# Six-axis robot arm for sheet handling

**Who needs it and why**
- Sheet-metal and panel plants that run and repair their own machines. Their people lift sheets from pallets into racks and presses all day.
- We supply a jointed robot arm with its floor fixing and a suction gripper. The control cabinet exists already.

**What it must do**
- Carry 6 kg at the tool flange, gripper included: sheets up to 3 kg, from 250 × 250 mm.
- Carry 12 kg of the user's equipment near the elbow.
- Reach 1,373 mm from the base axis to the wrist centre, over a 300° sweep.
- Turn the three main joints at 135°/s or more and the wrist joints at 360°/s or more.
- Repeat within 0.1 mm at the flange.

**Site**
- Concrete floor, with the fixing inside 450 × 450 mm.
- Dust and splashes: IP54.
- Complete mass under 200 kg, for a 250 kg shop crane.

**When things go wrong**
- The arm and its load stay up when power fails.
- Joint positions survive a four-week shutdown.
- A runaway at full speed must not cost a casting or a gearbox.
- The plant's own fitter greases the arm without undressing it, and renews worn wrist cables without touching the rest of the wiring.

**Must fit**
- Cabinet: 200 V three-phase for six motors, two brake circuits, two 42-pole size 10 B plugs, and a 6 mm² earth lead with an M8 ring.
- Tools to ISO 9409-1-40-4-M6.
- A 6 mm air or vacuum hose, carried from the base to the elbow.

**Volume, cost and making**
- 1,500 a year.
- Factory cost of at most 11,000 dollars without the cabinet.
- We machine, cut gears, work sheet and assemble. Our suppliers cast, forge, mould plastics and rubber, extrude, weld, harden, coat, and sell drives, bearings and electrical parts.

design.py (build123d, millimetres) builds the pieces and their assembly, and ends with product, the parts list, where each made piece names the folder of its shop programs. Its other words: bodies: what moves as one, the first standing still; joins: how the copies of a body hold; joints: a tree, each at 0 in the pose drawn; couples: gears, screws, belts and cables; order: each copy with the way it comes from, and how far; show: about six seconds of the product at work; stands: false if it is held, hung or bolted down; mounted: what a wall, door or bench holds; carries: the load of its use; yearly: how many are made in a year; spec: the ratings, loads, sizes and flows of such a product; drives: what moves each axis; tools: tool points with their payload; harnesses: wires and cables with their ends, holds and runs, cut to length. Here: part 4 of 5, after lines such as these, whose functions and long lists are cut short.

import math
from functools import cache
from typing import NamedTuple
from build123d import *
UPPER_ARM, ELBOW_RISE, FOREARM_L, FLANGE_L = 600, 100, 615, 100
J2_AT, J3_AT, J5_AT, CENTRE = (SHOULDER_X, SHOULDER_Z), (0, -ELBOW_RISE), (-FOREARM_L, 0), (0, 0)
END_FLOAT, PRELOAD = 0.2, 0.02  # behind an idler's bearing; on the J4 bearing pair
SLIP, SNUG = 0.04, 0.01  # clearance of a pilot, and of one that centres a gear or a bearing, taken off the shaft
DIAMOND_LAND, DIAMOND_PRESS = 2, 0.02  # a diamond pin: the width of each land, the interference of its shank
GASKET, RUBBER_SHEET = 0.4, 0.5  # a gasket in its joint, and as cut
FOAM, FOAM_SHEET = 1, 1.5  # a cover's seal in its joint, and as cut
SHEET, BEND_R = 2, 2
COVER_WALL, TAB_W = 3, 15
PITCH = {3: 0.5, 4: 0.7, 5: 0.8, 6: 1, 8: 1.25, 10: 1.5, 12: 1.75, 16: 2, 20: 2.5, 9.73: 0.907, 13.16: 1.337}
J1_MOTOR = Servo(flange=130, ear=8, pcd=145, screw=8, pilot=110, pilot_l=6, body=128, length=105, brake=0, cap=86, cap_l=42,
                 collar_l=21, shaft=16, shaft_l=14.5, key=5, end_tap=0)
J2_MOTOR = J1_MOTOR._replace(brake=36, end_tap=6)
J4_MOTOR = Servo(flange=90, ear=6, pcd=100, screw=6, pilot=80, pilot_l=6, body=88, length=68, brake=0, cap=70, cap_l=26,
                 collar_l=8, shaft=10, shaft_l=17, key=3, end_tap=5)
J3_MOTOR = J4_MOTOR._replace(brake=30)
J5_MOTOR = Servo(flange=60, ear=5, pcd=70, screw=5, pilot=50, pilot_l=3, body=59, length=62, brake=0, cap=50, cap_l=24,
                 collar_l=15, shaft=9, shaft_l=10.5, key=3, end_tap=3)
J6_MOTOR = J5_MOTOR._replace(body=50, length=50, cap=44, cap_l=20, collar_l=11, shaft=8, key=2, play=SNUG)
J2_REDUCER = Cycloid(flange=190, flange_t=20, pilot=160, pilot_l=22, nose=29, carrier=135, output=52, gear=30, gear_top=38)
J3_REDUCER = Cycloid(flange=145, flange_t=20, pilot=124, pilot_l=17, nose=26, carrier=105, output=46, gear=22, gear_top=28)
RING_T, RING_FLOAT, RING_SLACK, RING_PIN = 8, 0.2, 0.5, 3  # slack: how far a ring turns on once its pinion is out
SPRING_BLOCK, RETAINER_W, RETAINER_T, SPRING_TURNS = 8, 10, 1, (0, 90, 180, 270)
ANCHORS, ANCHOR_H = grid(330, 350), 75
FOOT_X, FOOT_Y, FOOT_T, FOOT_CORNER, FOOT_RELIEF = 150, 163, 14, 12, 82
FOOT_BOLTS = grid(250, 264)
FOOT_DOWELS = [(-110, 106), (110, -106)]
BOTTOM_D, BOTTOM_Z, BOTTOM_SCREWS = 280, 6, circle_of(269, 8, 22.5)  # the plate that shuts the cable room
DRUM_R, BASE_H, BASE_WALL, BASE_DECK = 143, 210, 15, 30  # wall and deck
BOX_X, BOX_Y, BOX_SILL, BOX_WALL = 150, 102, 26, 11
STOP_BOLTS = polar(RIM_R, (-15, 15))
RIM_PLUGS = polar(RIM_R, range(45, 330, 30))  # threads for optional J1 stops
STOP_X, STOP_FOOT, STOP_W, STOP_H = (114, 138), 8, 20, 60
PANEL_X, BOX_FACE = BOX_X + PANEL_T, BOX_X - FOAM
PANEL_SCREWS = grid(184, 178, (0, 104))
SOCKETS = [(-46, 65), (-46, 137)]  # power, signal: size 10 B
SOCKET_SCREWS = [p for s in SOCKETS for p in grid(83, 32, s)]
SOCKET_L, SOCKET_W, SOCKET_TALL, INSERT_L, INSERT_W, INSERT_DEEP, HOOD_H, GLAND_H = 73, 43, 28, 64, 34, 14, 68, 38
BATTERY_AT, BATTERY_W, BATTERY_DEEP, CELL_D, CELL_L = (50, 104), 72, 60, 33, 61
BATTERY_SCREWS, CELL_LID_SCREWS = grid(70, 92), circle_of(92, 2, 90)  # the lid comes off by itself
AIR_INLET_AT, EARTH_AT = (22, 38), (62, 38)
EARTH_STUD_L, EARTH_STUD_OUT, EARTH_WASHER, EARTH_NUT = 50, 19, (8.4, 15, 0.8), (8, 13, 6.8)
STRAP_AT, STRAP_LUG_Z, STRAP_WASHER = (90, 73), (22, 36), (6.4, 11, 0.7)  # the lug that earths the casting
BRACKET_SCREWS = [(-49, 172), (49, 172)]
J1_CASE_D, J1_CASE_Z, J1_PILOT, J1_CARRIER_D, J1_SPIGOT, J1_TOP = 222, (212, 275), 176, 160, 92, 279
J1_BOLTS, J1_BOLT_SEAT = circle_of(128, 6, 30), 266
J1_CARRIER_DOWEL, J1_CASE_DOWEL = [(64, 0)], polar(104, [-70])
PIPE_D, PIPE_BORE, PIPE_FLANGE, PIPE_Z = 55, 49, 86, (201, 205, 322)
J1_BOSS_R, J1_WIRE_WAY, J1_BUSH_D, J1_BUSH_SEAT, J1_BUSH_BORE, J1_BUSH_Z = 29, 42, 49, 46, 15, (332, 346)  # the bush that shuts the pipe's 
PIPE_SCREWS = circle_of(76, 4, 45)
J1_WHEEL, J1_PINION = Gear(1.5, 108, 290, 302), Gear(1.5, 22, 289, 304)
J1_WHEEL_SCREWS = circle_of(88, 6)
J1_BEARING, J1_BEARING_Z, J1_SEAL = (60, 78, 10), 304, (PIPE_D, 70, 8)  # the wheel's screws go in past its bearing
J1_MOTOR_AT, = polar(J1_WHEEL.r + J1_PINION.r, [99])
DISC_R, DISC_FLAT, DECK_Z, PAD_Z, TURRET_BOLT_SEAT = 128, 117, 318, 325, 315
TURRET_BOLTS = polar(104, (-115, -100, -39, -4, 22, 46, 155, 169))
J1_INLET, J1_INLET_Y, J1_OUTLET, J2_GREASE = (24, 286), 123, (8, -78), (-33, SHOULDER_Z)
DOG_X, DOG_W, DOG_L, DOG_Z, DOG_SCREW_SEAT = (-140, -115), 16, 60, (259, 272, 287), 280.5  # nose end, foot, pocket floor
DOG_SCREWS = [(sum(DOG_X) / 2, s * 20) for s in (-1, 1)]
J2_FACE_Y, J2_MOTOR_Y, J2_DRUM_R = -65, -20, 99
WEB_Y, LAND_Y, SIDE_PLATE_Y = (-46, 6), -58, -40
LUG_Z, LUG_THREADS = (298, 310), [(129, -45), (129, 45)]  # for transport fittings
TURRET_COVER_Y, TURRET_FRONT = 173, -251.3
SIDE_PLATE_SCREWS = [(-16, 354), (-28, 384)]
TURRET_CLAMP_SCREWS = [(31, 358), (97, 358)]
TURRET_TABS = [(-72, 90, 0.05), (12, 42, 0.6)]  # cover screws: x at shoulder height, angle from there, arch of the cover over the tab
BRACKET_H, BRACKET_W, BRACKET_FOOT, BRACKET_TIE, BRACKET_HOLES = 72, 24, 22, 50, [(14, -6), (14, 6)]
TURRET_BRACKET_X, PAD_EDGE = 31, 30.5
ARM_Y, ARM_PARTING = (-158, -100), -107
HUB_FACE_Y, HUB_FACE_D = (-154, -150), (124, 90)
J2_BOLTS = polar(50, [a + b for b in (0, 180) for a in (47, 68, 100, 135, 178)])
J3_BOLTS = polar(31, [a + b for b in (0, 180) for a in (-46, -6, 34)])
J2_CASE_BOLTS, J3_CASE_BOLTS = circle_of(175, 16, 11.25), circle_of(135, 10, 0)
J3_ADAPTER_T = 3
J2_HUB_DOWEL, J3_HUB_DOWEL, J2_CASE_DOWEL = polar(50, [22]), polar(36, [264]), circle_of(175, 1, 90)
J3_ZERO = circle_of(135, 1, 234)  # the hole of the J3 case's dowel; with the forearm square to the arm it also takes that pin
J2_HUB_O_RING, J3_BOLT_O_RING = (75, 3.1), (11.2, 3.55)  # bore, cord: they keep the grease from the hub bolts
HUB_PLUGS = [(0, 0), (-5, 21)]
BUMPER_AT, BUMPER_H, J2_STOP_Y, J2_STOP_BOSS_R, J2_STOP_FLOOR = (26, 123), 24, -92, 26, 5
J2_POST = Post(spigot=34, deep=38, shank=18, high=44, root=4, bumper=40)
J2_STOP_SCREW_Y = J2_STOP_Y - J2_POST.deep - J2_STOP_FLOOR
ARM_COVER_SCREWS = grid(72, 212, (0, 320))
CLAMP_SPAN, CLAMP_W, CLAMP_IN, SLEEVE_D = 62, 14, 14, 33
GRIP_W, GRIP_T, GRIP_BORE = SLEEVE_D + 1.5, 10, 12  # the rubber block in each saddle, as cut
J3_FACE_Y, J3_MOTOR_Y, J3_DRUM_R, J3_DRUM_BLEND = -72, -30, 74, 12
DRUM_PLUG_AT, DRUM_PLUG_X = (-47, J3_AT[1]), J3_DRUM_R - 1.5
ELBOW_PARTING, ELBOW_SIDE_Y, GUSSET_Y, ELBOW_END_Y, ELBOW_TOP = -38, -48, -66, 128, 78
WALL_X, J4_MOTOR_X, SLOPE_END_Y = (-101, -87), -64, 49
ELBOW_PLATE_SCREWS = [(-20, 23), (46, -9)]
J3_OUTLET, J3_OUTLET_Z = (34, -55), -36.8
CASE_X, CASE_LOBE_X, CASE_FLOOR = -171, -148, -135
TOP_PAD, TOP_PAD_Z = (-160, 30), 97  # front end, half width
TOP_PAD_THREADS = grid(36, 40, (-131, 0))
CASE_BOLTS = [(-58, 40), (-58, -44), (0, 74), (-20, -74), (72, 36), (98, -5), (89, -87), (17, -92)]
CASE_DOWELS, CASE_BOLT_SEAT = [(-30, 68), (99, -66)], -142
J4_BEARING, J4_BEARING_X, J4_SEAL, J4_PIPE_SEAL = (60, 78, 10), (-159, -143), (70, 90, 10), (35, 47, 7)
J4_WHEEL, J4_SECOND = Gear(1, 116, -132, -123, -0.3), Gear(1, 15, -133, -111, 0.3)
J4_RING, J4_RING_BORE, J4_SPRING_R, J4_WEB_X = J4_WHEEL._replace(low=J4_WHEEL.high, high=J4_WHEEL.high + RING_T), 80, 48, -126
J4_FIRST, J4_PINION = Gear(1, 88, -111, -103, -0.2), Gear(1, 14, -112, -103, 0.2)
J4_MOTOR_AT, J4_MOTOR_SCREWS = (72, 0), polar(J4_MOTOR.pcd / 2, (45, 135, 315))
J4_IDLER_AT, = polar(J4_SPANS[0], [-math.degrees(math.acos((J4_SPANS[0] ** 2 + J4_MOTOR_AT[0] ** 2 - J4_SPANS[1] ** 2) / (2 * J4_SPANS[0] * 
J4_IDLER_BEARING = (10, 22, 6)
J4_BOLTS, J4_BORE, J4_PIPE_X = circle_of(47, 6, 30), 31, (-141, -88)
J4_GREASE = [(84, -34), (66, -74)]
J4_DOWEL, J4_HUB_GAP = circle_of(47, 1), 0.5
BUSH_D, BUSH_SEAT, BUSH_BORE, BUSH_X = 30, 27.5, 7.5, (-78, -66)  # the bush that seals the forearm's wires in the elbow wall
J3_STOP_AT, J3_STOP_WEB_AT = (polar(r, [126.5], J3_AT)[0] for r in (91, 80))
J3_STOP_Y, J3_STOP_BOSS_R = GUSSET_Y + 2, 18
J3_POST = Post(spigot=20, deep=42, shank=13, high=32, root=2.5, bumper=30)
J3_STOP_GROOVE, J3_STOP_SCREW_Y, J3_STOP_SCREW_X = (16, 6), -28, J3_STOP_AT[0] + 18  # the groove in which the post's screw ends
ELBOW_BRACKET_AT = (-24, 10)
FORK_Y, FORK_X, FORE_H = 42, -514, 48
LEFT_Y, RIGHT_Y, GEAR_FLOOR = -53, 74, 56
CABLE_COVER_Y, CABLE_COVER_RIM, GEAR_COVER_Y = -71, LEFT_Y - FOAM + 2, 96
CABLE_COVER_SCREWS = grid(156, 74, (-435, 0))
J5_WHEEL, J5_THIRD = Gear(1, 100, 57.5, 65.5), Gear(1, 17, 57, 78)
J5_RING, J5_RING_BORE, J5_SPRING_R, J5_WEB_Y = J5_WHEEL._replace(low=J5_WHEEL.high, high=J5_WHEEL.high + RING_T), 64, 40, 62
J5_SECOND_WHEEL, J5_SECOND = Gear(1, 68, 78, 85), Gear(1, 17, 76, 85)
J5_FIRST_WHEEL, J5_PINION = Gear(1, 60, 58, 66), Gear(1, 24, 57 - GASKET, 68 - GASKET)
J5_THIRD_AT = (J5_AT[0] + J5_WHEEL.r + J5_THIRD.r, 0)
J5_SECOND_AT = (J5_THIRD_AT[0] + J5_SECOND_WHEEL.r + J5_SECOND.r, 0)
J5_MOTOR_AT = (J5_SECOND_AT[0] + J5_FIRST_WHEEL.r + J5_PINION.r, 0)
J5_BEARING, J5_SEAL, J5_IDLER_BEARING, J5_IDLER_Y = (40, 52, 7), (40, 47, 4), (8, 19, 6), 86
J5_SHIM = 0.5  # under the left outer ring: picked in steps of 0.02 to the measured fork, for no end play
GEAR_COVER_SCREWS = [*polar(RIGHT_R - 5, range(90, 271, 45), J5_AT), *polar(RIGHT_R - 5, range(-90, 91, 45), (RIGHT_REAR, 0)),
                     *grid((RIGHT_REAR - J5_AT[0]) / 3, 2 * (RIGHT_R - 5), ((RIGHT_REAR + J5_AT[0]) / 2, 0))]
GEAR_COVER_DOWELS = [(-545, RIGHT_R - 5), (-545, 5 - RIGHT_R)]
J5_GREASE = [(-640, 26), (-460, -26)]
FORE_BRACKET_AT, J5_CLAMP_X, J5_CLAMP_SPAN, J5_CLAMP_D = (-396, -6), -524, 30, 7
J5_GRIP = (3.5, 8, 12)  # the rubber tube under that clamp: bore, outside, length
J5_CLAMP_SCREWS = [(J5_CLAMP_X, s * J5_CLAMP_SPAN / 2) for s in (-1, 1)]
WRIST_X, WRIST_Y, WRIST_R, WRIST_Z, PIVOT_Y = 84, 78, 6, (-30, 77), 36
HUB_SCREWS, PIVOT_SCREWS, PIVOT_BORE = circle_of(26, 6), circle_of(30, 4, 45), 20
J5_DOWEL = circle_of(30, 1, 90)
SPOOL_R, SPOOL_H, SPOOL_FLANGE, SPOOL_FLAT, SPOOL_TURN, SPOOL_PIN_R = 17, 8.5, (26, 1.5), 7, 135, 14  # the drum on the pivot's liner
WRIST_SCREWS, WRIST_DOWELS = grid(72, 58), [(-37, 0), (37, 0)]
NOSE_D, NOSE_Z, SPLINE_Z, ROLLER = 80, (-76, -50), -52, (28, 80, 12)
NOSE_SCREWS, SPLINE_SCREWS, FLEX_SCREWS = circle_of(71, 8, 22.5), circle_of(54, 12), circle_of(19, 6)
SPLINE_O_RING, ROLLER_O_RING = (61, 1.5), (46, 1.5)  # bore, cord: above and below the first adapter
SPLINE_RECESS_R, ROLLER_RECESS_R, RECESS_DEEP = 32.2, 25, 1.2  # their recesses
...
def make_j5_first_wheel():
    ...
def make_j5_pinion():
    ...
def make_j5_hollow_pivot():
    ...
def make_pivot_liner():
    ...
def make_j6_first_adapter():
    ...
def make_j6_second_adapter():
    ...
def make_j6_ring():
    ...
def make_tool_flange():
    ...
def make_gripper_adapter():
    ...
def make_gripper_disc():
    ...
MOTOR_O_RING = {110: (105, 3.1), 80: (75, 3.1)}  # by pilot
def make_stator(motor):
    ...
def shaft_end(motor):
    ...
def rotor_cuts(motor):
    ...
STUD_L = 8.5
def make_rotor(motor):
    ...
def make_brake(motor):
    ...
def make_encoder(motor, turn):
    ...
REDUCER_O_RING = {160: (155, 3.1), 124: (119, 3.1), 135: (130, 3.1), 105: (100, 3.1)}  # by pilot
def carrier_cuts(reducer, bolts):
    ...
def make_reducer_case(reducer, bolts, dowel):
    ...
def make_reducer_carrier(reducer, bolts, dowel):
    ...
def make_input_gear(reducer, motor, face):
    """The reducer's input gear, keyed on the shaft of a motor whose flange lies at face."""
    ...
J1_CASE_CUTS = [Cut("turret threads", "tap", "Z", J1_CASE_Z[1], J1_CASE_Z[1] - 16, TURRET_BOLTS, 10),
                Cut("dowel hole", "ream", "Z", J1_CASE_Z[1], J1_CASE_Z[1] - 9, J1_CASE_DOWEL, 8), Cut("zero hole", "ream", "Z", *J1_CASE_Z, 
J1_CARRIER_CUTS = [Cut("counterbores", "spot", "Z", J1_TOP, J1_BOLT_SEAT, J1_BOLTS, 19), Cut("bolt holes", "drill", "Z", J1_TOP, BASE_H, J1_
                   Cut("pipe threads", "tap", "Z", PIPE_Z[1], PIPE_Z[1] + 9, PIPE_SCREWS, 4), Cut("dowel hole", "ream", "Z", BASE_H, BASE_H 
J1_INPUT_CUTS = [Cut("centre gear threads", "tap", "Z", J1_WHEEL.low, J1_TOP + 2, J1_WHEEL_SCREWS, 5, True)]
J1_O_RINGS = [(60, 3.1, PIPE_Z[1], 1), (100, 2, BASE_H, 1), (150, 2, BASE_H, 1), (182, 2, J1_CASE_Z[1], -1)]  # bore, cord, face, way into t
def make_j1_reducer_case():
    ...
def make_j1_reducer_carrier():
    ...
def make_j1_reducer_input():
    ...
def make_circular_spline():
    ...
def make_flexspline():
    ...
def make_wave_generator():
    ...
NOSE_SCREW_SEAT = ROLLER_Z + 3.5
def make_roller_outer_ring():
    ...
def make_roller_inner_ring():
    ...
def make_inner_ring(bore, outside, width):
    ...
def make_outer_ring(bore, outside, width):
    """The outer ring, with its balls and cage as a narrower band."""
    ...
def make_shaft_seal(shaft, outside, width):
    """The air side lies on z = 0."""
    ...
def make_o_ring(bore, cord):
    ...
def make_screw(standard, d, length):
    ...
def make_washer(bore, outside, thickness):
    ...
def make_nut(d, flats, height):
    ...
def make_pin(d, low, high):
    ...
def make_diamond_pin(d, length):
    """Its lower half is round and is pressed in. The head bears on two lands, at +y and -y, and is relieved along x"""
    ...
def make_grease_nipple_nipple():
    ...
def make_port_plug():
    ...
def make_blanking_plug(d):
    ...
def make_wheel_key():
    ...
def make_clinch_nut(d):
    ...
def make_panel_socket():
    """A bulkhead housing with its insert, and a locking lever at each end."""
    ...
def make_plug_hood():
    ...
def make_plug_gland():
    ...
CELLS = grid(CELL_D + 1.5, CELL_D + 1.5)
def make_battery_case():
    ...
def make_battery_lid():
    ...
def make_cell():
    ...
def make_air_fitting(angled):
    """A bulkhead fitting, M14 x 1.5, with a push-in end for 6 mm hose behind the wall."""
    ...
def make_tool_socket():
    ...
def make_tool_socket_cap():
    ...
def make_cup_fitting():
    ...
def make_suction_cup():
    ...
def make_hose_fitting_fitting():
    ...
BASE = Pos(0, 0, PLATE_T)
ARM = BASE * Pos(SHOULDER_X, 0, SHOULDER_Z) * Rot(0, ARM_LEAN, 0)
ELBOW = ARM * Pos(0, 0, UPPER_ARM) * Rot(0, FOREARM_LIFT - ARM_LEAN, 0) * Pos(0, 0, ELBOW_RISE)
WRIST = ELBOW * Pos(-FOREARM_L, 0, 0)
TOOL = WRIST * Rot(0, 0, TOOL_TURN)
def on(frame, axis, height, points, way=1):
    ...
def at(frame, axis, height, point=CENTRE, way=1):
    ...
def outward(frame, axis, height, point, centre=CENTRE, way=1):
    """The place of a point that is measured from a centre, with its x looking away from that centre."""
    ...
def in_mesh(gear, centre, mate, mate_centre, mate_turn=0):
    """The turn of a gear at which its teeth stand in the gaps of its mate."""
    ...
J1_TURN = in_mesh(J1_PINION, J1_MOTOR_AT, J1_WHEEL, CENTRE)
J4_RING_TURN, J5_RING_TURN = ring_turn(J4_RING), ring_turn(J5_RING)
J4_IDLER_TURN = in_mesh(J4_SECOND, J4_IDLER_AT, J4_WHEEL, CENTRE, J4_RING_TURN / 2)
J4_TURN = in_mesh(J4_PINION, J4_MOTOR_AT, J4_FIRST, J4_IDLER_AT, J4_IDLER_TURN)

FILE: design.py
J5_THIRD_TURN = in_mesh(J5_THIRD, J5_THIRD_AT, J5_WHEEL, J5_AT, J5_RING_TURN / 2)
J5_SECOND_TURN = in_mesh(J5_SECOND, J5_SECOND_AT, J5_SECOND_WHEEL, J5_THIRD_AT, J5_THIRD_TURN)
J5_TURN = in_mesh(J5_PINION, J5_MOTOR_AT, J5_FIRST_WHEEL, J5_SECOND_AT, J5_SECOND_TURN)

M1, M2 = at(BASE, "Z", PAD_Z, J1_MOTOR_AT), at(BASE, "Y", J2_MOTOR_Y, J2_AT)
M3, M4 = at(ELBOW, "Y", J3_MOTOR_Y, J3_AT), at(ELBOW, "X", J4_MOTOR_X, J4_MOTOR_AT)
M5, M6 = at(ELBOW, "Y", FORK_Y - GASKET, J5_MOTOR_AT, -1), at(WRIST, "Z", WRIST_Z[0] + GASKET)
SOCKET_TURN = {1: -25, 2: -30, 3: -46, 4: 205, 5: 0, 6: None}
J2_CASE, J2_OUT = at(BASE, "Y", J2_FACE_Y, J2_AT, -1), at(ARM, "Y", J2_FACE_Y, CENTRE, -1)
J3_CASE, J3_OUT = at(ELBOW, "Y", J3_FACE_Y, J3_AT, -1), at(ARM, "Y", J3_FACE_Y, ARM_TOP, -1)
BRACKETS = [at(BASE, "Z", PAD_Z, (TURRET_BRACKET_X, 0)), at(ELBOW, "X", J4_MOTOR_X, ELBOW_BRACKET_AT) * Rot(0, 0, 90),
            at(ELBOW, "Y", FORK_Y, FORE_BRACKET_AT, -1) * Rot(0, 0, -90)]
J4_BEARINGS = [at(ELBOW, "X", J4_BEARING_X[0] + PRELOAD), at(ELBOW, "X", J4_BEARING_X[1])]
IDLERS = [at(ELBOW, "X", 0, J4_IDLER_AT) * Rot(0, 0, J4_IDLER_TURN), at(ELBOW, "Y", 0, J5_SECOND_AT) * Rot(0, 0, J5_SECOND_TURN),
          at(ELBOW, "Y", 0, J5_THIRD_AT) * Rot(0, 0, J5_THIRD_TURN)]
WHEEL_KEYS = [place * Pos(wheel_bore(bearing) / 2, 0, key_middle(*gears)) for place, (bearing, *gears) in zip(IDLERS, (
    (J4_IDLER_BEARING, J4_SECOND, J4_FIRST), (J5_IDLER_BEARING, J5_SECOND, J5_FIRST_WHEEL), (J5_IDLER_BEARING, J5_THIRD, J5_SECOND_WHEEL)))]
JOINT_DOWELS = [outward(BASE, "Z", BASE_H - 8, *J1_CARRIER_DOWEL), outward(BASE, "Z", J1_CASE_Z[1] + 8, *J1_CASE_DOWEL, way=-1),
                outward(ARM, "Y", J2_OUTPUT_Y - 8, *J2_HUB_DOWEL), outward(ARM, "Y", J3_OUTPUT_Y - J3_ADAPTER_T - 7, *J3_HUB_DOWEL, ARM_TOP)]
J4_IDLER_BEARINGS = [at(ELBOW, "X", CASE_FLOOR, J4_IDLER_AT, -1), at(ELBOW, "X", WALL_X[0], J4_IDLER_AT)]
J5_BEARINGS = [at(WRIST, "Y", GEAR_FLOOR, CENTRE, -1), at(WRIST, "Y", LEFT_Y)]
J5_IDLER_BEARINGS = on(ELBOW, "Y", GEAR_FLOOR, [J5_SECOND_AT, J5_THIRD_AT], -1) + on(ELBOW, "Y", J5_IDLER_Y, [J5_SECOND_AT, J5_THIRD_AT])
NIPPLES = [at(BASE, "Y", J1_INLET_Y, J1_INLET), at(BASE, "X", TURRET_FRONT, J2_GREASE, -1), at(ARM, "Y", HUB_FACE_Y[1], moved(HUB_PLUGS, ARM_TOP)[1], -1),
           at(ELBOW, "X", CASE_LOBE_X, J4_GREASE[0], -1), at(ELBOW, "Y", GEAR_COVER_Y, J5_GREASE[0]), at(WRIST, "X", J6_GREASE_X, J6_GREASE)]
GREASE_OUTLETS = [at(BASE, "Z", DECK_Z, J1_OUTLET), at(ARM, "Y", HUB_FACE_Y[0], CENTRE, -1), at(ARM, "Y", HUB_FACE_Y[1], ARM_TOP, -1),
                  at(ELBOW, "X", CASE_LOBE_X, J4_GREASE[1], -1), at(ELBOW, "Y", GEAR_COVER_Y, J5_GREASE[1]), at(WRIST, "X", -J6_GREASE_X, J6_GREASE, -1),
                  at(ELBOW, "Z", J3_OUTLET_Z, J3_OUTLET)]
BATTERY = at(BASE, "X", PANEL_X + FOAM, BATTERY_AT)
EARTH_TIER = EARTH_WASHER[2] + EARTH_NUT[2]  # the first washer and nut on each side lock the stud on the bared panel; each further pair holds one ring
EARTH_TIERS = [*[at(BASE, "X", PANEL_X + k * EARTH_TIER, EARTH_AT) for k in range(2)], *[at(BASE, "X", BOX_X - k * EARTH_TIER, EARTH_AT, -1) for k in range(3)]]
SPRING_BLOCKS = [[at(ELBOW, "X", 0) * place for place in spring_blocks(J4_RING, J4_SPRING_R)], [at(WRIST, "Y", 0) * place for place in spring_blocks(J5_RING, J5_SPRING_R)]]
RING_SPRINGS = [at(place, "Y", SPRING_BLOCK / 2, (0, RING_T / 2)) for blocks in SPRING_BLOCKS for place in blocks]
GRIPS = [at(ARM * seat, "Y", 0, (0, -SHEET - SLEEVE_D / 2)) for seat in FLAP_SEATS]
CHEEK_GRIP = at(ELBOW, "X", J5_CLAMP_X, (LEFT_Y - J5_CLAMP_D / 2, 0))
SPOOL = at(WRIST, "Y", PIVOT_END, CENTRE, -1) * Rot(0, 0, SPOOL_TURN)
J2_STOP_SEAT, J3_STOP_SEAT = at(ARM, "Y", J2_STOP_Y, BUMPER_AT), at(ELBOW, "Y", J3_STOP_Y, J3_STOP_AT, -1)
SMALL_CLINCHES = on(BASE, "X", BOX_X - SHEET, BRACKET_SCREWS, -1) + [at(ARM * place, "Z", -2 * SHEET, CENTRE, -1) for place in FLAP_SCREWS]
LARGE_CLINCHES = [*on(BASE, "Y", SIDE_PLATE_Y + SHEET, TURRET_CLAMP_SCREWS),
                  *[at(BASE * seat, "Z", -COVER_WALL - arch - SHEET, CENTRE, -1) for seat, (*_, arch) in zip(TURRET_TAB_SEATS, TURRET_TABS)],
                  at(ELBOW * ELBOW_TAB_SEAT, "Z", -COVER_WALL - SHEET, CENTRE, -1)]

CAP, BUTTON = "ISO4762", "ISO7380"
SCREWS = {  # standard, thread, length, places
    "Base bolt": (CAP, 16, 40, on(BASE, "Z", FOOT_T + 3, FOOT_BOLTS)),
    "Panel screw": (CAP, 8, 16, on(BASE, "X", PANEL_X, PANEL_SCREWS)),
    "Bottom plate screw": (BUTTON, 4, 10, on(BASE, "Z", BOTTOM_Z - FOAM - SHEET, BOTTOM_SCREWS, -1)),
    "Socket screw": (CAP, 4, 8, on(BASE, "X", PANEL_X + 4, SOCKET_SCREWS)),
    "Battery screw": (CAP, 4, 10, on(BATTERY, "Z", 4, BATTERY_SCREWS)),
    "Battery lid screw": (CAP, 4, 14, on(BATTERY, "Z", 8, CELL_LID_SCREWS)),
    "Base bracket screw": (BUTTON, 4, 10, on(BASE, "X", PANEL_X, BRACKET_SCREWS)),
    "Strap screw": (CAP, 6, 12, on(BASE, "Z", STRAP_LUG_Z[0] - STRAP_WASHER[2], [STRAP_AT], -1)),
    "J1 stop bolt": (CAP, 12, 25, on(BASE, "Z", BASE_H + STOP_FOOT, STOP_BOLTS)),
    "J1 reducer bolt": (CAP, 12, 80, on(BASE, "Z", J1_BOLT_SEAT, J1_BOLTS)),

    "Pipe screw": (CAP, 4, 10, on(BASE, "Z", PIPE_Z[0], PIPE_SCREWS, -1)),
    "Centre gear screw": (CAP, 5, 14, on(BASE, "Z", J1_WHEEL_SEAT, J1_WHEEL_SCREWS)),
    "Turret bolt": (CAP, 10, 50, on(BASE, "Z", TURRET_BOLT_SEAT, TURRET_BOLTS)),
    "Stop dog screw": (CAP, 8, 20, on(BASE, "Z", DOG_SCREW_SEAT, DOG_SCREWS, -1)),
    "J1 motor screw": (CAP, 8, 20, on(M1, "Z", J1_MOTOR.ear + 1.6, motor_screws(J1_MOTOR))),
    "J2 motor screw": (CAP, 8, 20, on(M2, "Z", J2_MOTOR.ear + 1.6, motor_screws(J2_MOTOR))),
    "J2 case bolt": (CAP, 8, 35, on(J2_CASE, "Z", J2_REDUCER.flange_t, J2_CASE_BOLTS)),
    "J2 input screw": (CAP, 6, 60, on(J2_CASE, "Z", J2_REDUCER.gear_top, [CENTRE])),
    "Side plate screw": (CAP, 6, 12, on(BASE, "Y", SIDE_PLATE_Y + SHEET, SIDE_PLATE_SCREWS)),
    "Turret clamp screw": (BUTTON, 5, 8, on(BASE, "Y", SIDE_PLATE_Y - SHEET, TURRET_CLAMP_SCREWS, -1)),
    "Turret cover screw": (BUTTON, 5, 10, [BASE * seat for seat in TURRET_TAB_SEATS + TURRET_FRONT_SEATS]),
    "Bracket screw": (CAP, 4, 8, [place for bracket in BRACKETS for place in on(bracket, "Z", SHEET, BRACKET_HOLES)]),
    "J2 hub bolt": (CAP, 10, 50, on(ARM, "Y", HUB_FACE_Y[0], J2_BOLTS, -1)),
    "J2 stop screw": (BUTTON, 8, 16, on(ARM, "Y", J2_STOP_SCREW_Y, [BUMPER_AT], -1)),
    "J3 stop screw": (CAP, 5, 12, on(ELBOW, "X", J3_STOP_AT[0] + J3_STOP_GROOVE[0] / 2 + 12, [(J3_STOP_SCREW_Y, J3_STOP_AT[1])])),
    "J3 hub bolt": (CAP, 10, 45, on(ARM, "Y", HUB_FACE_Y[1], moved(J3_BOLTS, ARM_TOP), -1)),
    "Arm cover screw": (CAP, 6, 12, on(ARM, "Y", ARM_Y[0] - SHEET, ARM_COVER_SCREWS, -1)),
    "Arm clamp screw": (BUTTON, 4, 8, [ARM * place for place in FLAP_SCREWS]),
    "J3 case bolt": (CAP, 6, 30, on(J3_CASE, "Z", J3_REDUCER.flange_t, J3_CASE_BOLTS)),
    "J3 input screw": (CAP, 5, 55, on(J3_CASE, "Z", J3_REDUCER.gear_top, [CENTRE])),
    "J3 motor screw": (CAP, 6, 14, on(M3, "Z", J3_MOTOR.ear, motor_screws(J3_MOTOR))),
    "J4 motor screw": (CAP, 6, 14, on(M4, "Z", J4_MOTOR.ear, J4_MOTOR_SCREWS)),
    "J4 pinion screw": (CAP, 5, 35, on(ELBOW, "X", J4_PINION.low - 1.2, [J4_MOTOR_AT], -1)),
    "Gear case bolt": (CAP, 6, 50, on(ELBOW, "X", CASE_BOLT_SEAT, CASE_BOLTS, -1)),
    "Connector plate screw": (CAP, 5, 10, on(ELBOW, "Y", ELBOW_SIDE_Y, ELBOW_PLATE_SCREWS, -1)),
    "Elbow cover screw": (BUTTON, 5, 10, [ELBOW * seat for seat in (ELBOW_TAB_SEAT, *ELBOW_END_SEATS)]),
    "Forearm bolt": (CAP, 6, 70, on(ELBOW, "X", J4_WEB_X, J4_BOLTS)),
    "J4 ring screw": (BUTTON, 4, 16, [at(place, "Z", SPRING_BLOCK_H + RETAINER_T) for place in SPRING_BLOCKS[0]]),
    "J5 ring screw": (BUTTON, 4, 16, [at(place, "Z", SPRING_BLOCK_H + RETAINER_T) for place in SPRING_BLOCKS[1]]),
    "J5 motor screw": (CAP, 5, 12, on(M5, "Z", J5_MOTOR.ear, motor_screws(J5_MOTOR))),
    "J5 pinion screw": (CAP, 3, 8, on(ELBOW, "Y", J5_PINION.high + 1, [J5_MOTOR_AT])),
    "J5 hub screw": (CAP, 5, 35, on(WRIST, "Y", J5_WEB_Y, HUB_SCREWS)),
    "Pivot screw": (CAP, 4, 25, on(WRIST, "Y", PIVOT_SEAT, PIVOT_SCREWS, -1)),
    "Gear cover screw": (CAP, 4, 16, on(ELBOW, "Y", GEAR_COVER_FACE + 8, GEAR_COVER_SCREWS)),
    "Cable cover screw": (CAP, 6, 16, on(ELBOW, "Y", LEFT_Y - 6, CABLE_COVER_SCREWS, -1)),
    "J5 clamp screw": (CAP, 4, 6, on(ELBOW, "Y", LEFT_Y - 1, J5_CLAMP_SCREWS, -1)),
    "Wrist screw": (CAP, 5, 25, on(WRIST, "Z", WRIST_SCREW_SEAT, WRIST_SCREWS, -1)),
    "J6 motor screw": (CAP, 5, 12, on(M6, "Z", J6_MOTOR.ear, motor_screws(J6_MOTOR))),
    "Wave generator screw": (CAP, 3, 8, on(WRIST, "Z", SPLINE_Z - 1, [CENTRE], -1)),
    "Spline screw": (CAP, 3, 16, on(WRIST, "Z", SPLINE_Z + SPLINE_W + SPLINE_RING_T, SPLINE_SCREWS)),
    "Nose screw": (CAP, 3, 40, on(WRIST, "Z", NOSE_SCREW_SEAT, NOSE_SCREWS, -1)),
    "Flexspline screw": (CAP, 5, 12, on(TOOL, "Z", FLEX_Z + FLEX_BOSS, FLEX_SCREWS)),
    "Tool screw": (CAP, 6, 16, on(TOOL, "Z", LID_Z, FLANGE_SCREWS, -1)),
    "Gripper screw": (BUTTON, 4, 20, on(TOOL, "Z", GRIPPER_Z[1], LID_SCREWS)),
    "Grease plug": (CAP, 6, 10, [at(place, "Z", 1) for place in GREASE_OUTLETS]),
}


def each(locations, shape):
    return [place * shape for place in locations]


def screws(name):
    *size, locations = SCREWS[name]
    return each(locations, make_screw(*size))


def j1_o_ring(bore, cord, face, way):
    return at(BASE, "Z", face + way * 0.4 * cord) * make_o_ring(bore, cord)


if __name__ == "__main__":
    assembly = Compound(children=[
        Pos() * make_floor_plate(),  # Floor plate-1
        *each(places("Z", ANCHOR_H, ANCHORS), make_pin(20, -ANCHOR_H, 0)),  # Anchor stud
        *each(on(BASE, "Z", 0, ANCHORS), make_washer(21, 37, 3)),  # Anchor washer
        *each(on(BASE, "Z", 3, ANCHORS), make_nut(20, 30, 18)),  # Anchor nut
        BASE * make_base(),  # Base-1
        *each(on(BASE, "Z", -12, FOOT_DOWELS), make_pin(10, 0, 20)),  # Foot dowel
        at(BASE, "Z", BOTTOM_Z - FOAM) * make_bottom_seal(),  # Bottom seal-1
        at(BASE, "Z", BOTTOM_Z - FOAM - SHEET) * make_base_bottom_plate(),  # Base bottom plate-1
        *screws("Bottom plate screw"),  # Bottom plate screw
        *each(JOINT_DOWELS, make_diamond_pin(8, 16)),  # Joint dowel
        *each(on(BASE, "Z", FOOT_T, FOOT_BOLTS), make_washer(17, 30, 3)),  # Base washer
        *screws("Base bolt"),  # Base bolt
        *each(on(BASE, "Z", BASE_H, RIM_PLUGS), make_blanking_plug(12)),  # Rim plug
        at(BASE, "Z", BASE_H) * make_j1_stop(),  # J1 stop-1
        *screws("J1 stop bolt"),  # J1 stop bolt
        BASE * make_connector_panel(),  # Connector panel-1
        at(BASE, "X", BOX_X - FOAM_SHEET) * make_panel_seal(),  # Panel seal-1
        *screws("Panel screw"),  # Panel screw
        *each(on(BASE, "X", PANEL_X, SOCKETS), make_panel_socket()),  # Panel socket
        *screws("Socket screw"),  # Socket screw
        *each(on(BASE, "X", PANEL_X + SOCKET_TALL, SOCKETS), make_plug_hood()),  # Plug hood
        *each(on(BASE, "X", PANEL_X + SOCKET_TALL + HOOD_H, SOCKETS), make_plug_gland()),  # Plug gland
        at(BATTERY, "Z", -FOAM) * make_battery_seal(),  # Battery seal-1
        BATTERY * make_battery_case(),  # Battery case-1
        *each(on(BATTERY, "Z", 4 - CELL_L, CELLS), make_cell()),  # Cell
        BATTERY * make_battery_lid(),  # Battery lid-1
        *screws("Battery screw"),  # Battery screw
        *screws("Battery lid screw"),  # Battery lid screw
        at(BASE, "X", PANEL_X, AIR_INLET_AT) * make_air_fitting(False),  # Air inlet-1
        *each([at(BASE, "X", BOX_X, AIR_INLET_AT, -1), ELBOW * AIR_OUTLET_SEAT * Pos(0, 0, -SHEET - 4)], make_nut(14, 17, 4)),  # Air fitting nut
        at(BASE, "X", PANEL_X + EARTH_STUD_OUT, EARTH_AT) * make_pin(8, -EARTH_STUD_L, 0),  # Earth stud-1
        *each(EARTH_TIERS, make_washer(*EARTH_WASHER)),  # Earth washer
        *each([at(place, "Z", EARTH_WASHER[2]) for place in EARTH_TIERS], make_nut(*EARTH_NUT)),  # Earth nut
        at(BASE, "Z", STRAP_LUG_Z[0], STRAP_AT, -1) * make_washer(*STRAP_WASHER),  # Strap washer-1
        *screws("Strap screw"),  # Strap screw
        BASE * make_base_cable_bracket(),  # Base cable bracket-1
        *screws("Base bracket screw"),  # Base bracket screw

        BASE * make_j1_reducer_case(),  # J1 reducer case-1
        BASE * make_j1_reducer_carrier(),  # J1 reducer carrier-1
        BASE * make_j1_reducer_input(),  # J1 reducer input-1
        *screws("J1 reducer bolt"),  # J1 reducer bolt
        j1_o_ring(*J1_O_RINGS[0]),  # Pipe O ring-1
        j1_o_ring(*J1_O_RINGS[1]),  # J1 inner O ring-1
        j1_o_ring(*J1_O_RINGS[2]),  # J1 outer O ring-1
        j1_o_ring(*J1_O_RINGS[3]),  # J1 turret O ring-1
        BASE * make_j1_cable_pipe(),  # J1 cable pipe-1
        *screws("Pipe screw"),  # Pipe screw
        BASE * make_j1_pipe_liner(),  # J1 pipe liner-1
        at(BASE, "Z", J1_BUSH_Z[0]) * make_washer(J1_BUSH_BORE, J1_BUSH_D, J1_BUSH_Z[1] - J1_BUSH_Z[0]),  # J1 sealing bush-1
        BASE * make_j1_centre_gear(),  # J1 centre gear-1
        *screws("Centre gear screw"),  # Centre gear screw
        at(BASE, "Z", J1_BEARING_Z) * make_inner_ring(*J1_BEARING),  # Centre bearing inner-1
        at(BASE, "Z", J1_BEARING_Z) * make_outer_ring(*J1_BEARING),  # Centre bearing outer-1
        at(BASE, "Z", PAD_Z - 2, CENTRE, -1) * make_shaft_seal(*J1_SEAL),  # J1 pipe seal-1
        BASE * make_turret(),  # Turret-1
        *screws("Turret bolt"),  # Turret bolt
        at(BASE, "Z", LUG_Z[1], LUG_THREADS[1]) * make_blanking_plug(8),  # Lug plug-1
        BASE * make_j1_stop_dog(),  # J1 stop dog-1
        *screws("Stop dog screw"),  # Stop dog screw
        M1 * make_stator(J1_MOTOR),  # J1 motor-1
        M1 * Rot(0, 0, J1_TURN) * make_rotor(J1_MOTOR),  # J1 rotor-1
        M1 * make_encoder(J1_MOTOR, SOCKET_TURN[1]),  # J1 encoder-1
        *screws("J1 motor screw"),  # J1 motor screw
        *each([place for m in (M1, M2) for place in on(m, "Z", J1_MOTOR.ear, motor_screws(J1_MOTOR))], make_washer(8.4, 16, 1.6)),  # Motor washer
        *each([at(m, "Z", -J1_MOTOR.pilot_l / 2) for m in (M1, M2)], make_o_ring(*MOTOR_O_RING[J1_MOTOR.pilot])),  # Large motor O ring
        at(BASE, "Z", 0, J1_MOTOR_AT) * Rot(0, 0, J1_TURN) * make_j1_pinion(),  # J1 pinion-1
        at(BASE, "Z", J1_PINION.low, J1_MOTOR_AT, -1) * make_washer(10.2, 21, 2.2),  # J1 pinion washer-1
        at(BASE, "Z", J1_PINION.low - 2.2, J1_MOTOR_AT, -1) * make_nut(10, 16, 5),  # J1 pinion nut-1
        BASE * make_turret_side_plate(),  # Turret side plate-1
        *screws("Side plate screw"),  # Side plate screw
        BASE * make_turret_cable_clamp(),  # Turret cable clamp-1
        *screws("Turret clamp screw"),  # Turret clamp screw
        BASE * make_turret_cover(),  # Turret cover-1
        *screws("Turret cover screw"),  # Turret cover screw
        *each(BRACKETS, make_cable_bracket()),  # Cable bracket
        *screws("Bracket screw"),  # Bracket screw
        *each(NIPPLES, make_grease_nipple_nipple()),  # Grease nipple
        *each(SMALL_CLINCHES, make_clinch_nut(4)),  # Small clinch nut
        *each(LARGE_CLINCHES, make_clinch_nut(5)),  # Large clinch nut
        *each(GREASE_OUTLETS, make_washer(6.2, 10, 1)),  # Sealing ring
        *screws("Grease plug"),  # Grease plug

        M2 * make_stator(J2_MOTOR),  # J2 motor-1
        M2 * make_rotor(J2_MOTOR),  # J2 rotor-1
        M2 * make_brake(J2_MOTOR),  # J2 brake-1
        M2 * make_encoder(J2_MOTOR, SOCKET_TURN[2]),  # J2 encoder-1
        *screws("J2 motor screw"),  # J2 motor screw
        J2_CASE * make_reducer_case(J2_REDUCER, J2_CASE_BOLTS, J2_CASE_DOWEL),  # J2 reducer case-1
        at(J2_CASE, "Z", -8, J2_CASE_DOWEL[0]) * make_pin(6, 0, 16),  # J2 case dowel-1
        J2_OUT * make_reducer_carrier(J2_REDUCER, J2_BOLTS, J2_HUB_DOWEL),  # J2 reducer carrier-1
        J2_CASE * make_input_gear(J2_REDUCER, J2_MOTOR, J2_FACE_Y - J2_MOTOR_Y),  # J2 reducer input-1
        *screws("J2 input screw"),  # J2 input screw
        *screws("J2 case bolt"),  # J2 case bolt
        at(J2_CASE, "Z", -6) * make_o_ring(*REDUCER_O_RING[J2_REDUCER.pilot]),  # J2 case O ring-1
        at(J2_OUT, "Z", J2_REDUCER.output - 6) * make_o_ring(*REDUCER_O_RING[J2_REDUCER.carrier]),  # J2 output O ring-1
        ARM * make_upper_arm(),  # Upper arm-1
        at(ARM, "Y", J2_OUTPUT_Y - 1.25) * make_o_ring(*J2_HUB_O_RING),  # J2 hub O ring-1
        *screws("J2 hub bolt"),  # J2 hub bolt
        J2_STOP_SEAT * make_j2_stop(),  # J2 stop-1
        at(J2_STOP_SEAT, "Z", J2_POST.high - BUMPER_H) * make_washer(J2_POST.shank + 0.1, J2_POST.bumper, BUMPER_H),  # J2 bumper-1
        *screws("J2 stop screw"),  # J2 stop screw
        ARM * make_arm_cable_cover(),  # Arm cable cover-1
        *screws("Arm cover screw"),  # Arm cover screw
        *each([at(ARM * seat, "Z", -SHEET, CENTRE, -1) for seat in FLAP_SEATS], make_arm_cable_clamp()),  # Arm cable clamp
        *each([at(place, "Z", -GRIP_T / 2) for place in GRIPS], make_arm_cable_grip()),  # Arm cable grip
        *screws("Arm clamp screw"),  # Arm clamp screw

        J3_CASE * make_reducer_case(J3_REDUCER, J3_CASE_BOLTS, J3_ZERO),  # J3 reducer case-1
        at(J3_CASE, "Z", -8, J3_ZERO[0]) * make_pin(5, 0, 16),  # J3 case dowel-1
        J3_OUT * make_reducer_carrier(J3_REDUCER, J3_BOLTS, J3_HUB_DOWEL),  # J3 reducer carrier-1
        J3_CASE * make_input_gear(J3_REDUCER, J3_MOTOR, J3_FACE_Y - J3_MOTOR_Y),  # J3 reducer input-1
        *screws("J3 input screw"),  # J3 input screw
        *screws("J3 case bolt"),  # J3 case bolt
        at(J3_CASE, "Z", -6) * make_o_ring(*REDUCER_O_RING[J3_REDUCER.pilot]),  # J3 case O ring-1
        at(J3_OUT, "Z", J3_REDUCER.output - 6) * make_o_ring(*REDUCER_O_RING[J3_REDUCER.carrier]),  # J3 output O ring-1
        at(J3_OUT, "Z", J3_REDUCER.output) * make_j3_adapter_plate(),  # J3 adapter plate-1
        *each(on(J3_OUT, "Z", J3_REDUCER.output + J3_ADAPTER_T / 2, J3_BOLTS), make_o_ring(*J3_BOLT_O_RING)),  # J3 bolt O ring
        *screws("J3 hub bolt"),  # J3 hub bolt
        ELBOW * make_elbow_housing(),  # Elbow housing-1
        J3_STOP_SEAT * make_j3_stop(),  # J3 stop-1
        at(J3_STOP_SEAT, "Z", J3_POST.high - BUMPER_H) * make_washer(J3_POST.shank + 0.1, J3_POST.bumper, BUMPER_H),  # J3 bumper-1
        at(ELBOW, "X", BUSH_X[0]) * make_washer(BUSH_BORE, BUSH_D, BUSH_X[1] - BUSH_X[0]),  # Sealing bush-1
        *screws("J3 stop screw"),  # J3 stop screw
        M3 * make_stator(J3_MOTOR),  # J3 motor-1
        M3 * make_rotor(J3_MOTOR),  # J3 rotor-1
        M3 * make_brake(J3_MOTOR),  # J3 brake-1
        M3 * make_encoder(J3_MOTOR, SOCKET_TURN[3]),  # J3 encoder-1
        *screws("J3 motor screw"),  # J3 motor screw
        *each([at(m, "Z", -J3_MOTOR.pilot_l / 2) for m in (M3, M4)], make_o_ring(*MOTOR_O_RING[J3_MOTOR.pilot])),  # Small motor O ring
        ELBOW * make_elbow_connector_plate(),  # Elbow connector plate-1
        *screws("Connector plate screw"),  # Connector plate screw
        ELBOW * TOOL_SOCKET_SEAT * make_tool_socket(),  # Tool socket-1
        ELBOW * TOOL_SOCKET_SEAT * make_tool_socket_cap(),  # Tool socket cap-1
        ELBOW * TOOL_SOCKET_SEAT * Pos(0, 0, -SHEET - 3) * make_nut(20, 24, 3),  # Tool socket nut-1
        ELBOW * AIR_OUTLET_SEAT * make_air_fitting(True),  # Air outlet-1
        ELBOW * SPARE_PORT_SEAT * make_port_plug(),  # Port plug-1
        *each([at(ELBOW, "X", DRUM_PLUG_X, DRUM_PLUG_AT), *on(ELBOW, "Z", TOP_PAD_Z, TOP_PAD_THREADS)], make_blanking_plug(6)),  # Elbow plug
        ELBOW * make_elbow_cover(),  # Elbow cover-1
        *screws("Elbow cover screw"),  # Elbow cover screw

        M4 * make_stator(J4_MOTOR),  # J4 motor-1
        M4 * Rot(0, 0, J4_TURN) * make_rotor(J4_MOTOR),  # J4 rotor-1
        M4 * make_encoder(J4_MOTOR, SOCKET_TURN[4]),  # J4 encoder-1
        *screws("J4 motor screw"),  # J4 motor screw
        at(ELBOW, "X", 0, J4_MOTOR_AT) * Rot(0, 0, J4_TURN) * make_j4_pinion(),  # J4 pinion-1
        at(ELBOW, "X", J4_PINION.low, J4_MOTOR_AT, -1) * make_washer(5.1, 9.2, 1.2),  # J4 pinion washer-1
        *screws("J4 pinion screw"),  # J4 pinion screw
        IDLERS[0] * make_j4_intermediate_gear(),  # J4 intermediate gear-1
        IDLERS[0] * make_j4_first_wheel(),  # J4 first wheel-1
        *each(WHEEL_KEYS, make_wheel_key()),  # Wheel key
        *each(J4_IDLER_BEARINGS, make_inner_ring(*J4_IDLER_BEARING)),  # J4 idler bearing inner
        *each(J4_IDLER_BEARINGS, make_outer_ring(*J4_IDLER_BEARING)),  # J4 idler bearing outer
        at(ELBOW, "X", WALL_X[0] - GASKET) * make_j4_gasket(),  # J4 gasket-1
        ELBOW * make_j4_gear_case(),  # J4 gear case-1
        *each(on(ELBOW, "X", WALL_X[0] - 8, CASE_DOWELS), make_pin(6, 0, 16)),  # Gear case dowel
        *screws("Gear case bolt"),  # Gear case bolt

        at(ELBOW, "X", 0) * make_j4_final_gear(),  # J4 final gear-1
        at(ELBOW, "X", 0) * Rot(0, 0, J4_RING_TURN) * make_j4_setting_ring(),  # J4 setting ring-1
        *each(SPRING_BLOCKS[0] + SPRING_BLOCKS[1], make_spring_block()),  # Spring block
        *each(RING_SPRINGS, make_ring_spring()),  # Ring spring
        at(ELBOW, "X", J4_RING.low + SPRING_BLOCK_H) * make_j4_ring_retainer(),  # J4 ring retainer-1
        *screws("J4 ring screw"),  # J4 ring screw
        at(ELBOW, "X", 0) * make_j4_bearing_spacer(),  # J4 bearing spacer-1
        *each(on(ELBOW, "X", J4_SEAT_X - 5, J4_DOWEL) + on(WRIST, "Y", PIVOT_Y - 5, J5_DOWEL), make_pin(4, 0, 10)),  # Hub dowel
        at(ELBOW, "X", 0) * make_j4_cable_pipe(),  # J4 cable pipe-1
        at(ELBOW, "X", 0) * make_j4_seal_collar(),  # J4 seal collar-1
        *each(J4_BEARINGS, make_inner_ring(*J4_BEARING)),  # J4 bearing inner
        *each(J4_BEARINGS, make_outer_ring(*J4_BEARING)),  # J4 bearing outer
        at(ELBOW, "X", CASE_X + 1) * make_shaft_seal(*J4_SEAL),  # J4 seal-1
        at(ELBOW, "X", WALL_X[0] + J4_PIPE_SEAL[2], CENTRE, -1) * make_shaft_seal(*J4_PIPE_SEAL),  # J4 pipe seal-1
        ELBOW * make_forearm(),  # Forearm-1
        *screws("Forearm bolt"),  # Forearm bolt

        M5 * make_stator(J5_MOTOR),  # J5 motor-1
        M5 * Rot(0, 0, -J5_TURN) * make_rotor(J5_MOTOR),  # J5 rotor-1
        M5 * make_encoder(J5_MOTOR, SOCKET_TURN[5]),  # J5 encoder-1
        *each([at(m, "Z", -GASKET) for m in (M5, M6)], make_motor_gasket()),  # Motor gasket
        *screws("J5 motor screw"),  # J5 motor screw
        at(ELBOW, "Y", 0, J5_MOTOR_AT) * Rot(0, 0, J5_TURN) * make_j5_pinion(),  # J5 pinion-1
        *each([at(ELBOW, "Y", J5_PINION.high, J5_MOTOR_AT), at(WRIST, "Z", SPLINE_Z - 1)], make_washer(3.2, 13, 1)),  # Shaft end washer
        *screws("J5 pinion screw"),  # J5 pinion screw
        IDLERS[1] * make_j5_second_gear(),  # J5 second gear-1
        IDLERS[1] * make_j5_first_wheel(),  # J5 first wheel-1
        IDLERS[2] * make_j5_third_gear(),  # J5 third gear-1
        IDLERS[2] * make_j5_second_wheel(),  # J5 second wheel-1
        *each(J5_IDLER_BEARINGS, make_inner_ring(*J5_IDLER_BEARING)),  # J5 idler bearing inner
        *each(J5_IDLER_BEARINGS, make_outer_ring(*J5_IDLER_BEARING)),  # J5 idler bearing outer
        at(WRIST, "Y", 0) * make_j5_final_gear(),  # J5 final gear-1
        at(WRIST, "Y", 0) * Rot(0, 0, J5_RING_TURN) * make_j5_setting_ring(),  # J5 setting ring-1
        at(WRIST, "Y", J5_RING.low + SPRING_BLOCK_H) * make_j5_ring_retainer(),  # J5 ring retainer-1
        *screws("J5 ring screw"),  # J5 ring screw
        *screws("J5 hub screw"),  # J5 hub screw
        at(WRIST, "Y", 0) * make_j5_hollow_pivot(),  # J5 hollow pivot-1
        *screws("Pivot screw"),  # Pivot screw
        SPOOL * make_pivot_liner(),  # Pivot liner-1
        at(WRIST, "Y", PIVOT_END - 5, (SPOOL_PIN_R, 0)) * make_pin(3, 0, 10),  # Liner dowel-1
        at(WRIST, "Y", LEFT_Y + J5_BEARING[2]) * make_washer(48, J5_BEARING[1] - 0.1, J5_SHIM),  # J5 shim-1
        *each(J5_BEARINGS, make_inner_ring(*J5_BEARING)),  # J5 bearing inner
        *each(J5_BEARINGS, make_outer_ring(*J5_BEARING)),  # J5 bearing outer
        at(WRIST, "Y", FORK_Y + 1.5) * make_shaft_seal(*J5_SEAL),  # J5 seal-1
        at(ELBOW, "Y", RIGHT_Y) * make_j5_gasket(),  # J5 gasket-1
        ELBOW * make_j5_gear_cover(),  # J5 gear cover-1
        *each(on(ELBOW, "Y", RIGHT_Y - 6, GEAR_COVER_DOWELS), make_pin(4, 0, 10)),  # Gear cover dowel
        *screws("Gear cover screw"),  # Gear cover screw
        at(ELBOW, "Y", LEFT_Y, (J5_CLAMP_X, 0), -1) * Rot(0, 0, 90) * make_j5_cable_clamp(),  # J5 cable clamp-1
        at(CHEEK_GRIP, "Z", -J5_GRIP[2] / 2) * make_washer(*J5_GRIP),  # J5 cable grip-1
        *screws("J5 clamp screw"),  # J5 clamp screw
        ELBOW * make_j5_cable_cover(),  # J5 cable cover-1
        at(ELBOW, "Y", LEFT_Y - FOAM) * make_cable_cover_seal(),  # Cable cover seal-1
        *screws("Cable cover screw"),  # Cable cover screw

        WRIST * make_wrist_housing(),  # Wrist housing-1
        at(WRIST, "Z", WRIST_Z[0]) * make_wrist_gasket(),  # Wrist gasket-1
        WRIST * make_wrist_flange_body(),  # Wrist flange body-1
        *each(on(WRIST, "Z", WRIST_Z[0] - 5, WRIST_DOWELS), make_pin(4, 0, 10)),  # Wrist dowel
        *screws("Wrist screw"),  # Wrist screw
        M6 * make_stator(J6_MOTOR),  # J6 motor-1
        M6 * make_rotor(J6_MOTOR),  # J6 rotor-1
        M6 * make_encoder(J6_MOTOR, SOCKET_TURN[6]),  # J6 encoder-1
        *screws("J6 motor screw"),  # J6 motor screw
        WRIST * make_wave_generator(),  # Wave generator-1
        *screws("Wave generator screw"),  # Wave generator screw
        WRIST * make_circular_spline(),  # Circular spline-1
        at(WRIST, "Z", SPLINE_Z + SPLINE_W) * make_j6_second_adapter(),  # J6 second adapter-1
        *screws("Spline screw"),  # Spline screw
        WRIST * make_j6_first_adapter(),  # J6 first adapter-1
        at(WRIST, "Z", NOSE_Z[1] + RECESS_DEEP / 2) * make_o_ring(*SPLINE_O_RING),  # Spline O ring-1
        at(WRIST, "Z", NOSE_Z[0] + RECESS_DEEP / 2) * make_o_ring(*ROLLER_O_RING),  # Roller O ring-1
        WRIST * make_roller_outer_ring(),  # J6 bearing outer-1
        TOOL * make_roller_inner_ring(),  # J6 bearing inner-1
        *screws("Nose screw"),  # Nose screw
        TOOL * make_flexspline(),  # Flexspline-1
        TOOL * make_j6_ring(),  # J6 ring-1
        *screws("Flexspline screw"),  # Flexspline screw
        TOOL * make_tool_flange(),  # Tool flange-1

        outward(TOOL, "Z", 6 - FLANGE_L, *FLANGE_DOWEL, way=-1) * make_diamond_pin(6, 12),  # Tool dowel-1
        TOOL * make_gripper_adapter(),  # Gripper adapter-1
        *screws("Tool screw"),  # Tool screw
        at(TOOL, "Z", DISC_SEAT) * make_gripper_gasket(),  # Gripper gasket-1
        TOOL * make_gripper_disc(),  # Gripper disc-1
        *screws("Gripper screw"),  # Gripper screw
        *each(on(TOOL, "Z", GRIPPER_Z[0], CUPS), make_cup_fitting()),  # Cup fitting
        *each(on(TOOL, "Z", GRIPPER_Z[0], CUPS), make_suction_cup()),  # Suction cup
        at(TOOL, "X", GRIPPER_D / 2 - 1, (0, BARB_Z)) * make_hose_fitting_fitting(),  # Hose barb-1
    ])


# ================================================================ bill of pieces
YELLOW, BLACK = "#f2dc2a paint", "black paint"
CAST, GEAR_STEEL, SHEET_STEEL, BAR_ALUMINIUM = "aluminium A356", "case-hardening steel 16MnCr5", "steel DC01", "aluminium 6061-T6"
MADE = {
    ("mild steel S235", "#6a6658 paint"): ["Floor plate"],
    ("structural steel S355", YELLOW): ["J1 stop"],
    ("structural steel S355", "blackened steel"): ["J2 stop", "J3 stop"],
    ("cast iron", YELLOW): ["Base"],
    (CAST, YELLOW): ["Turret", "Upper arm", "Elbow housing", "J4 gear case", "Forearm", "J5 gear cover", "J5 cable cover", "Wrist housing"],
    ("ABS V0", "#f2dc2a plastic"): ["Turret cover", "Elbow cover"],
    (SHEET_STEEL, YELLOW): ["Connector panel", "Turret side plate", "Turret cable clamp", "Arm cable cover", "Arm cable clamp", "Elbow connector plate"],
    (SHEET_STEEL, "zinc steel"): ["Base cable bracket", "Base bottom plate", "Cable bracket", "J5 cable clamp"],
    (GEAR_STEEL, "ground steel"): ["J1 centre gear", "J1 pinion", "J4 pinion", "J4 intermediate gear", "J4 final gear", "J5 pinion", "J5 second gear", "J5 third gear",
                                   "J5 final gear", "J4 seal collar", "J4 first wheel", "J5 first wheel", "J5 second wheel", "J4 setting ring", "J5 setting ring"],
    ("steel C45", "ground steel"): ["J4 bearing spacer", "Spring block"],
    ("spring steel", "blackened steel"): ["Ring spring"],
    ("steel C45", "blackened steel"): ["J1 cable pipe", "J1 stop dog", "J3 adapter plate", "J4 cable pipe", "J5 hollow pivot", "J6 first adapter",
                                       "J6 second adapter", "J6 ring", "Tool flange"],
    (BAR_ALUMINIUM, "black anodised aluminium"): ["Wrist flange body"],
    (BAR_ALUMINIUM, "aluminium"): ["Gripper adapter", "Gripper disc"],
    (SHEET_STEEL, "blackened steel"): ["J4 ring retainer", "J5 ring retainer"],
    ("acetal (POM)", "white plastic"): ["J1 pipe liner", "Pivot liner"],
    ("rubber NBR", "black rubber"): ["Gripper gasket", "J4 gasket", "J5 gasket", "Motor gasket", "Wrist gasket", "Arm cable grip"],
    ("foam", "black rubber"): ["Panel seal", "Battery seal", "Bottom seal", "Cable cover seal"],  # closed-cell nitrile
}


def bought(name, material, finish, grams, threads=()):
    return {"bought": name, "material": material, "finish": finish, "grams": grams} | ({"threads": list(threads)} if threads else {})


def tapped(cuts):
    return [{"male": False, "d": cut.d, "pitch": PITCH[cut.d], "from": list(PLANES[cut.axis](cut.start).from_local_coords(p)),
             "to": list(PLANES[cut.axis](cut.end).from_local_coords(p))} for cut in cuts if cut.kind == "tap" for p in cut.at]


def thread(d, pitch, start, end, male=True):
    return [{"male": male, "d": d, "pitch": pitch, "from": [0, 0, start], "to": [0, 0, end]}]


def servo(axis, motor, name, stator, rotor, encoder, brake=0):
    stud = thread(10, 1.5, shaft_end(motor), shaft_end(motor) - STUD_L)
    return {f"{axis} motor": bought(name, "steel", BLACK, stator), f"{axis} rotor": bought(name, "steel", "bright steel", rotor, tapped(rotor_cuts(motor)) or stud),
            f"{axis} encoder": bought(name, "plastic", "#c0281e plastic", encoder)} | ({f"{axis} brake": bought(name, "steel", "dark grey paint", brake)} if brake else {})


def reducer(axis, name, grams, threads):
    return {f"{axis} reducer {part}": bought(name, "alloy steel", finish, g, tapped(cuts))
            for part, finish, g, cuts in zip(("case", "carrier", "input"), (BLACK, "blackened steel", "bright steel"), grams, threads)}


def bearing(piece, name, inner, outer, finish="ground steel"):
    return {f"{piece} {ring}": bought(name, "bearing steel", finish, grams) for ring, grams in (("inner", inner), ("outer", outer))}


def seal(size, grams):
    return bought("rotary shaft seal {} x {} x {}, type A, nbr".format(*size), "rubber", "black rubber", grams)


def diamond_pin(d, length, grams):
    return bought(f"diamond locating pin {d} x {length}, shank p6, head {d - SLIP:g} with lands of {DIAMOND_LAND}, hardened steel", "steel", "ground steel", grams)


def o_ring(bore, cord, *_):
    return {"bought": f"ORING {bore}x{cord}", "material": "rubber NBR"}


STRAIN_WAVE = "strain wave reducer, size 17 cup set with keyed Oldham hub and M5 output holes, 50 to 1, 16 N m"
CONNECTOR = "heavy-duty connector size 10 B, 42 poles, 250 V, 10 A: bulkhead housing with its gasket, crimp inserts, hood and M32 gland"
BATTERY_BOX, SUCTION_CUP = "panel battery case for 4 D cells, with sealed lid, 4.8 mm tabs and 0.2 A resettable fuse, 6 V", "bellows suction cup 76 mm, 1.5 folds, polyurethane, G1/4 male, 150 N"
TOOL_CONNECTOR = "circular panel socket M20, 12 crimp contacts, 30 V, 1.5 A, with dust cap"
PIECES = {
    **{name: {"folder": name.lower().replace(" ", "_"), "material": material, "finish": finish} for (material, finish), names in MADE.items() for name in names},
    **{name: {"bought": f"{standard} M{d}x{length}", "finish": "zinc steel" if name in ("Base bolt", "Strap screw", "Gripper screw", "Turret clamp screw") else "blackened steel"}
       for name, (standard, d, length, _) in SCREWS.items()},
    **servo("J1", J1_MOTOR, "AC servo motor 130, 4 N m, 4000 rpm, 200 V, 1400 W, absolute encoder", 5400, 1750, 350),
    **servo("J2", J2_MOTOR, "AC servo motor 130, 4 N m, 4000 rpm, 200 V, 1400 W, spring brake, absolute encoder", 5400, 1800, 350, 2200),
    **servo("J3", J3_MOTOR, "AC servo motor 90, 1 N m, 5000 rpm, 200 V, 500 W, spring brake, absolute encoder", 2000, 600, 200, 1000),
    **servo("J4", J4_MOTOR, "AC servo motor 90, 1 N m, 5000 rpm, 200 V, 500 W, absolute encoder", 2000, 600, 200),
    **servo("J5", J5_MOTOR, "AC servo motor 60, 0.5 N m, 4000 rpm, 200 V, 200 W, absolute encoder", 700, 220, 80),
    **servo("J6", J6_MOTOR, "AC servo motor 60, 0.4 N m, 4000 rpm, 200 V, 130 W, absolute encoder", 560, 140, 60),
    **reducer("J1", "hollow cycloidal reducer size 50, 32.54 to 1, 490 N m, with main bearings", (7200, 6900, 500), (J1_CASE_CUTS, J1_CARRIER_CUTS, J1_INPUT_CUTS)),
    **reducer("J2", "cycloidal reducer size 40, 153 to 1, 412 N m, with main bearings", (3300, 5800, 200), ((), carrier_cuts(J2_REDUCER, J2_BOLTS), ())),
    **reducer("J3", "cycloidal reducer size 20, 161 to 1, 167 N m, with main bearings", (1700, 2900, 100), ((), carrier_cuts(J3_REDUCER, J3_BOLTS), ())),
    "Circular spline": bought(STRAIN_WAVE, "cast iron", "grey steel", 75),
    "Flexspline": bought(STRAIN_WAVE, "alloy steel", "bright steel", 30),
    "Wave generator": bought(STRAIN_WAVE, "bearing steel", "bright steel", 45),
    **bearing("Centre bearing", "thin section bearing 60 x 78 x 10, radial, 11.4 kN", 37, 68),
    **bearing("J4 bearing", "thin section bearing 60 x 78 x 10, angular, flush ground for pairing, 11.4 kN", 37, 68),
    **bearing("J4 idler bearing", "BEARING 6900", 3.5, 6.5),
    **bearing("J5 bearing", "thin section bearing 40 x 52 x 7, radial, sealed, 3.4 kN", 12, 21),
    **bearing("J5 idler bearing", "BEARING 698", 2.8, 5.2),
    **bearing("J6 bearing", "bolted crossed roller bearing 28 x 80 x 12, sealed, static 9 kN", 88, 300, "blackened steel"),
    "J1 pipe seal": seal(J1_SEAL, 24), "J4 seal": seal(J4_SEAL, 55), "J4 pipe seal": seal(J4_PIPE_SEAL, 12), "J5 seal": seal(J5_SEAL, 4),
    **dict(zip(("Pipe O ring", "J1 inner O ring", "J1 outer O ring", "J1 turret O ring"), (o_ring(*ring) for ring in J1_O_RINGS))),
    "Large motor O ring": o_ring(*MOTOR_O_RING[J1_MOTOR.pilot]), "Small motor O ring": o_ring(*MOTOR_O_RING[J3_MOTOR.pilot]),
    "J2 case O ring": o_ring(*REDUCER_O_RING[J2_REDUCER.pilot]), "J2 output O ring": o_ring(*REDUCER_O_RING[J2_REDUCER.carrier]),
    "J3 case O ring": o_ring(*REDUCER_O_RING[J3_REDUCER.pilot]), "J3 output O ring": o_ring(*REDUCER_O_RING[J3_REDUCER.carrier]),
    "J2 hub O ring": o_ring(*J2_HUB_O_RING), "J3 bolt O ring": o_ring(*J3_BOLT_O_RING), "Spline O ring": o_ring(*SPLINE_O_RING), "Roller O ring": o_ring(*ROLLER_O_RING),
    # The studs are chemical anchors that go on 170 into the concrete; only what stands above the floor is drawn
    "Anchor stud": {"bought": f"ROD M20x{ANCHOR_H}"}, "Anchor washer": {"bought": "ISO7089 M20"}, "Anchor nut": {"bought": "ISO4032 M20"},
    "Base washer": {"bought": "ISO7089 M16"}, "Motor washer": {"bought": "ISO7089 M8"}, "Earth nut": {"bought": "ISO4032 M8"}, "J1 pinion nut": {"bought": "ISO4035 M10"},
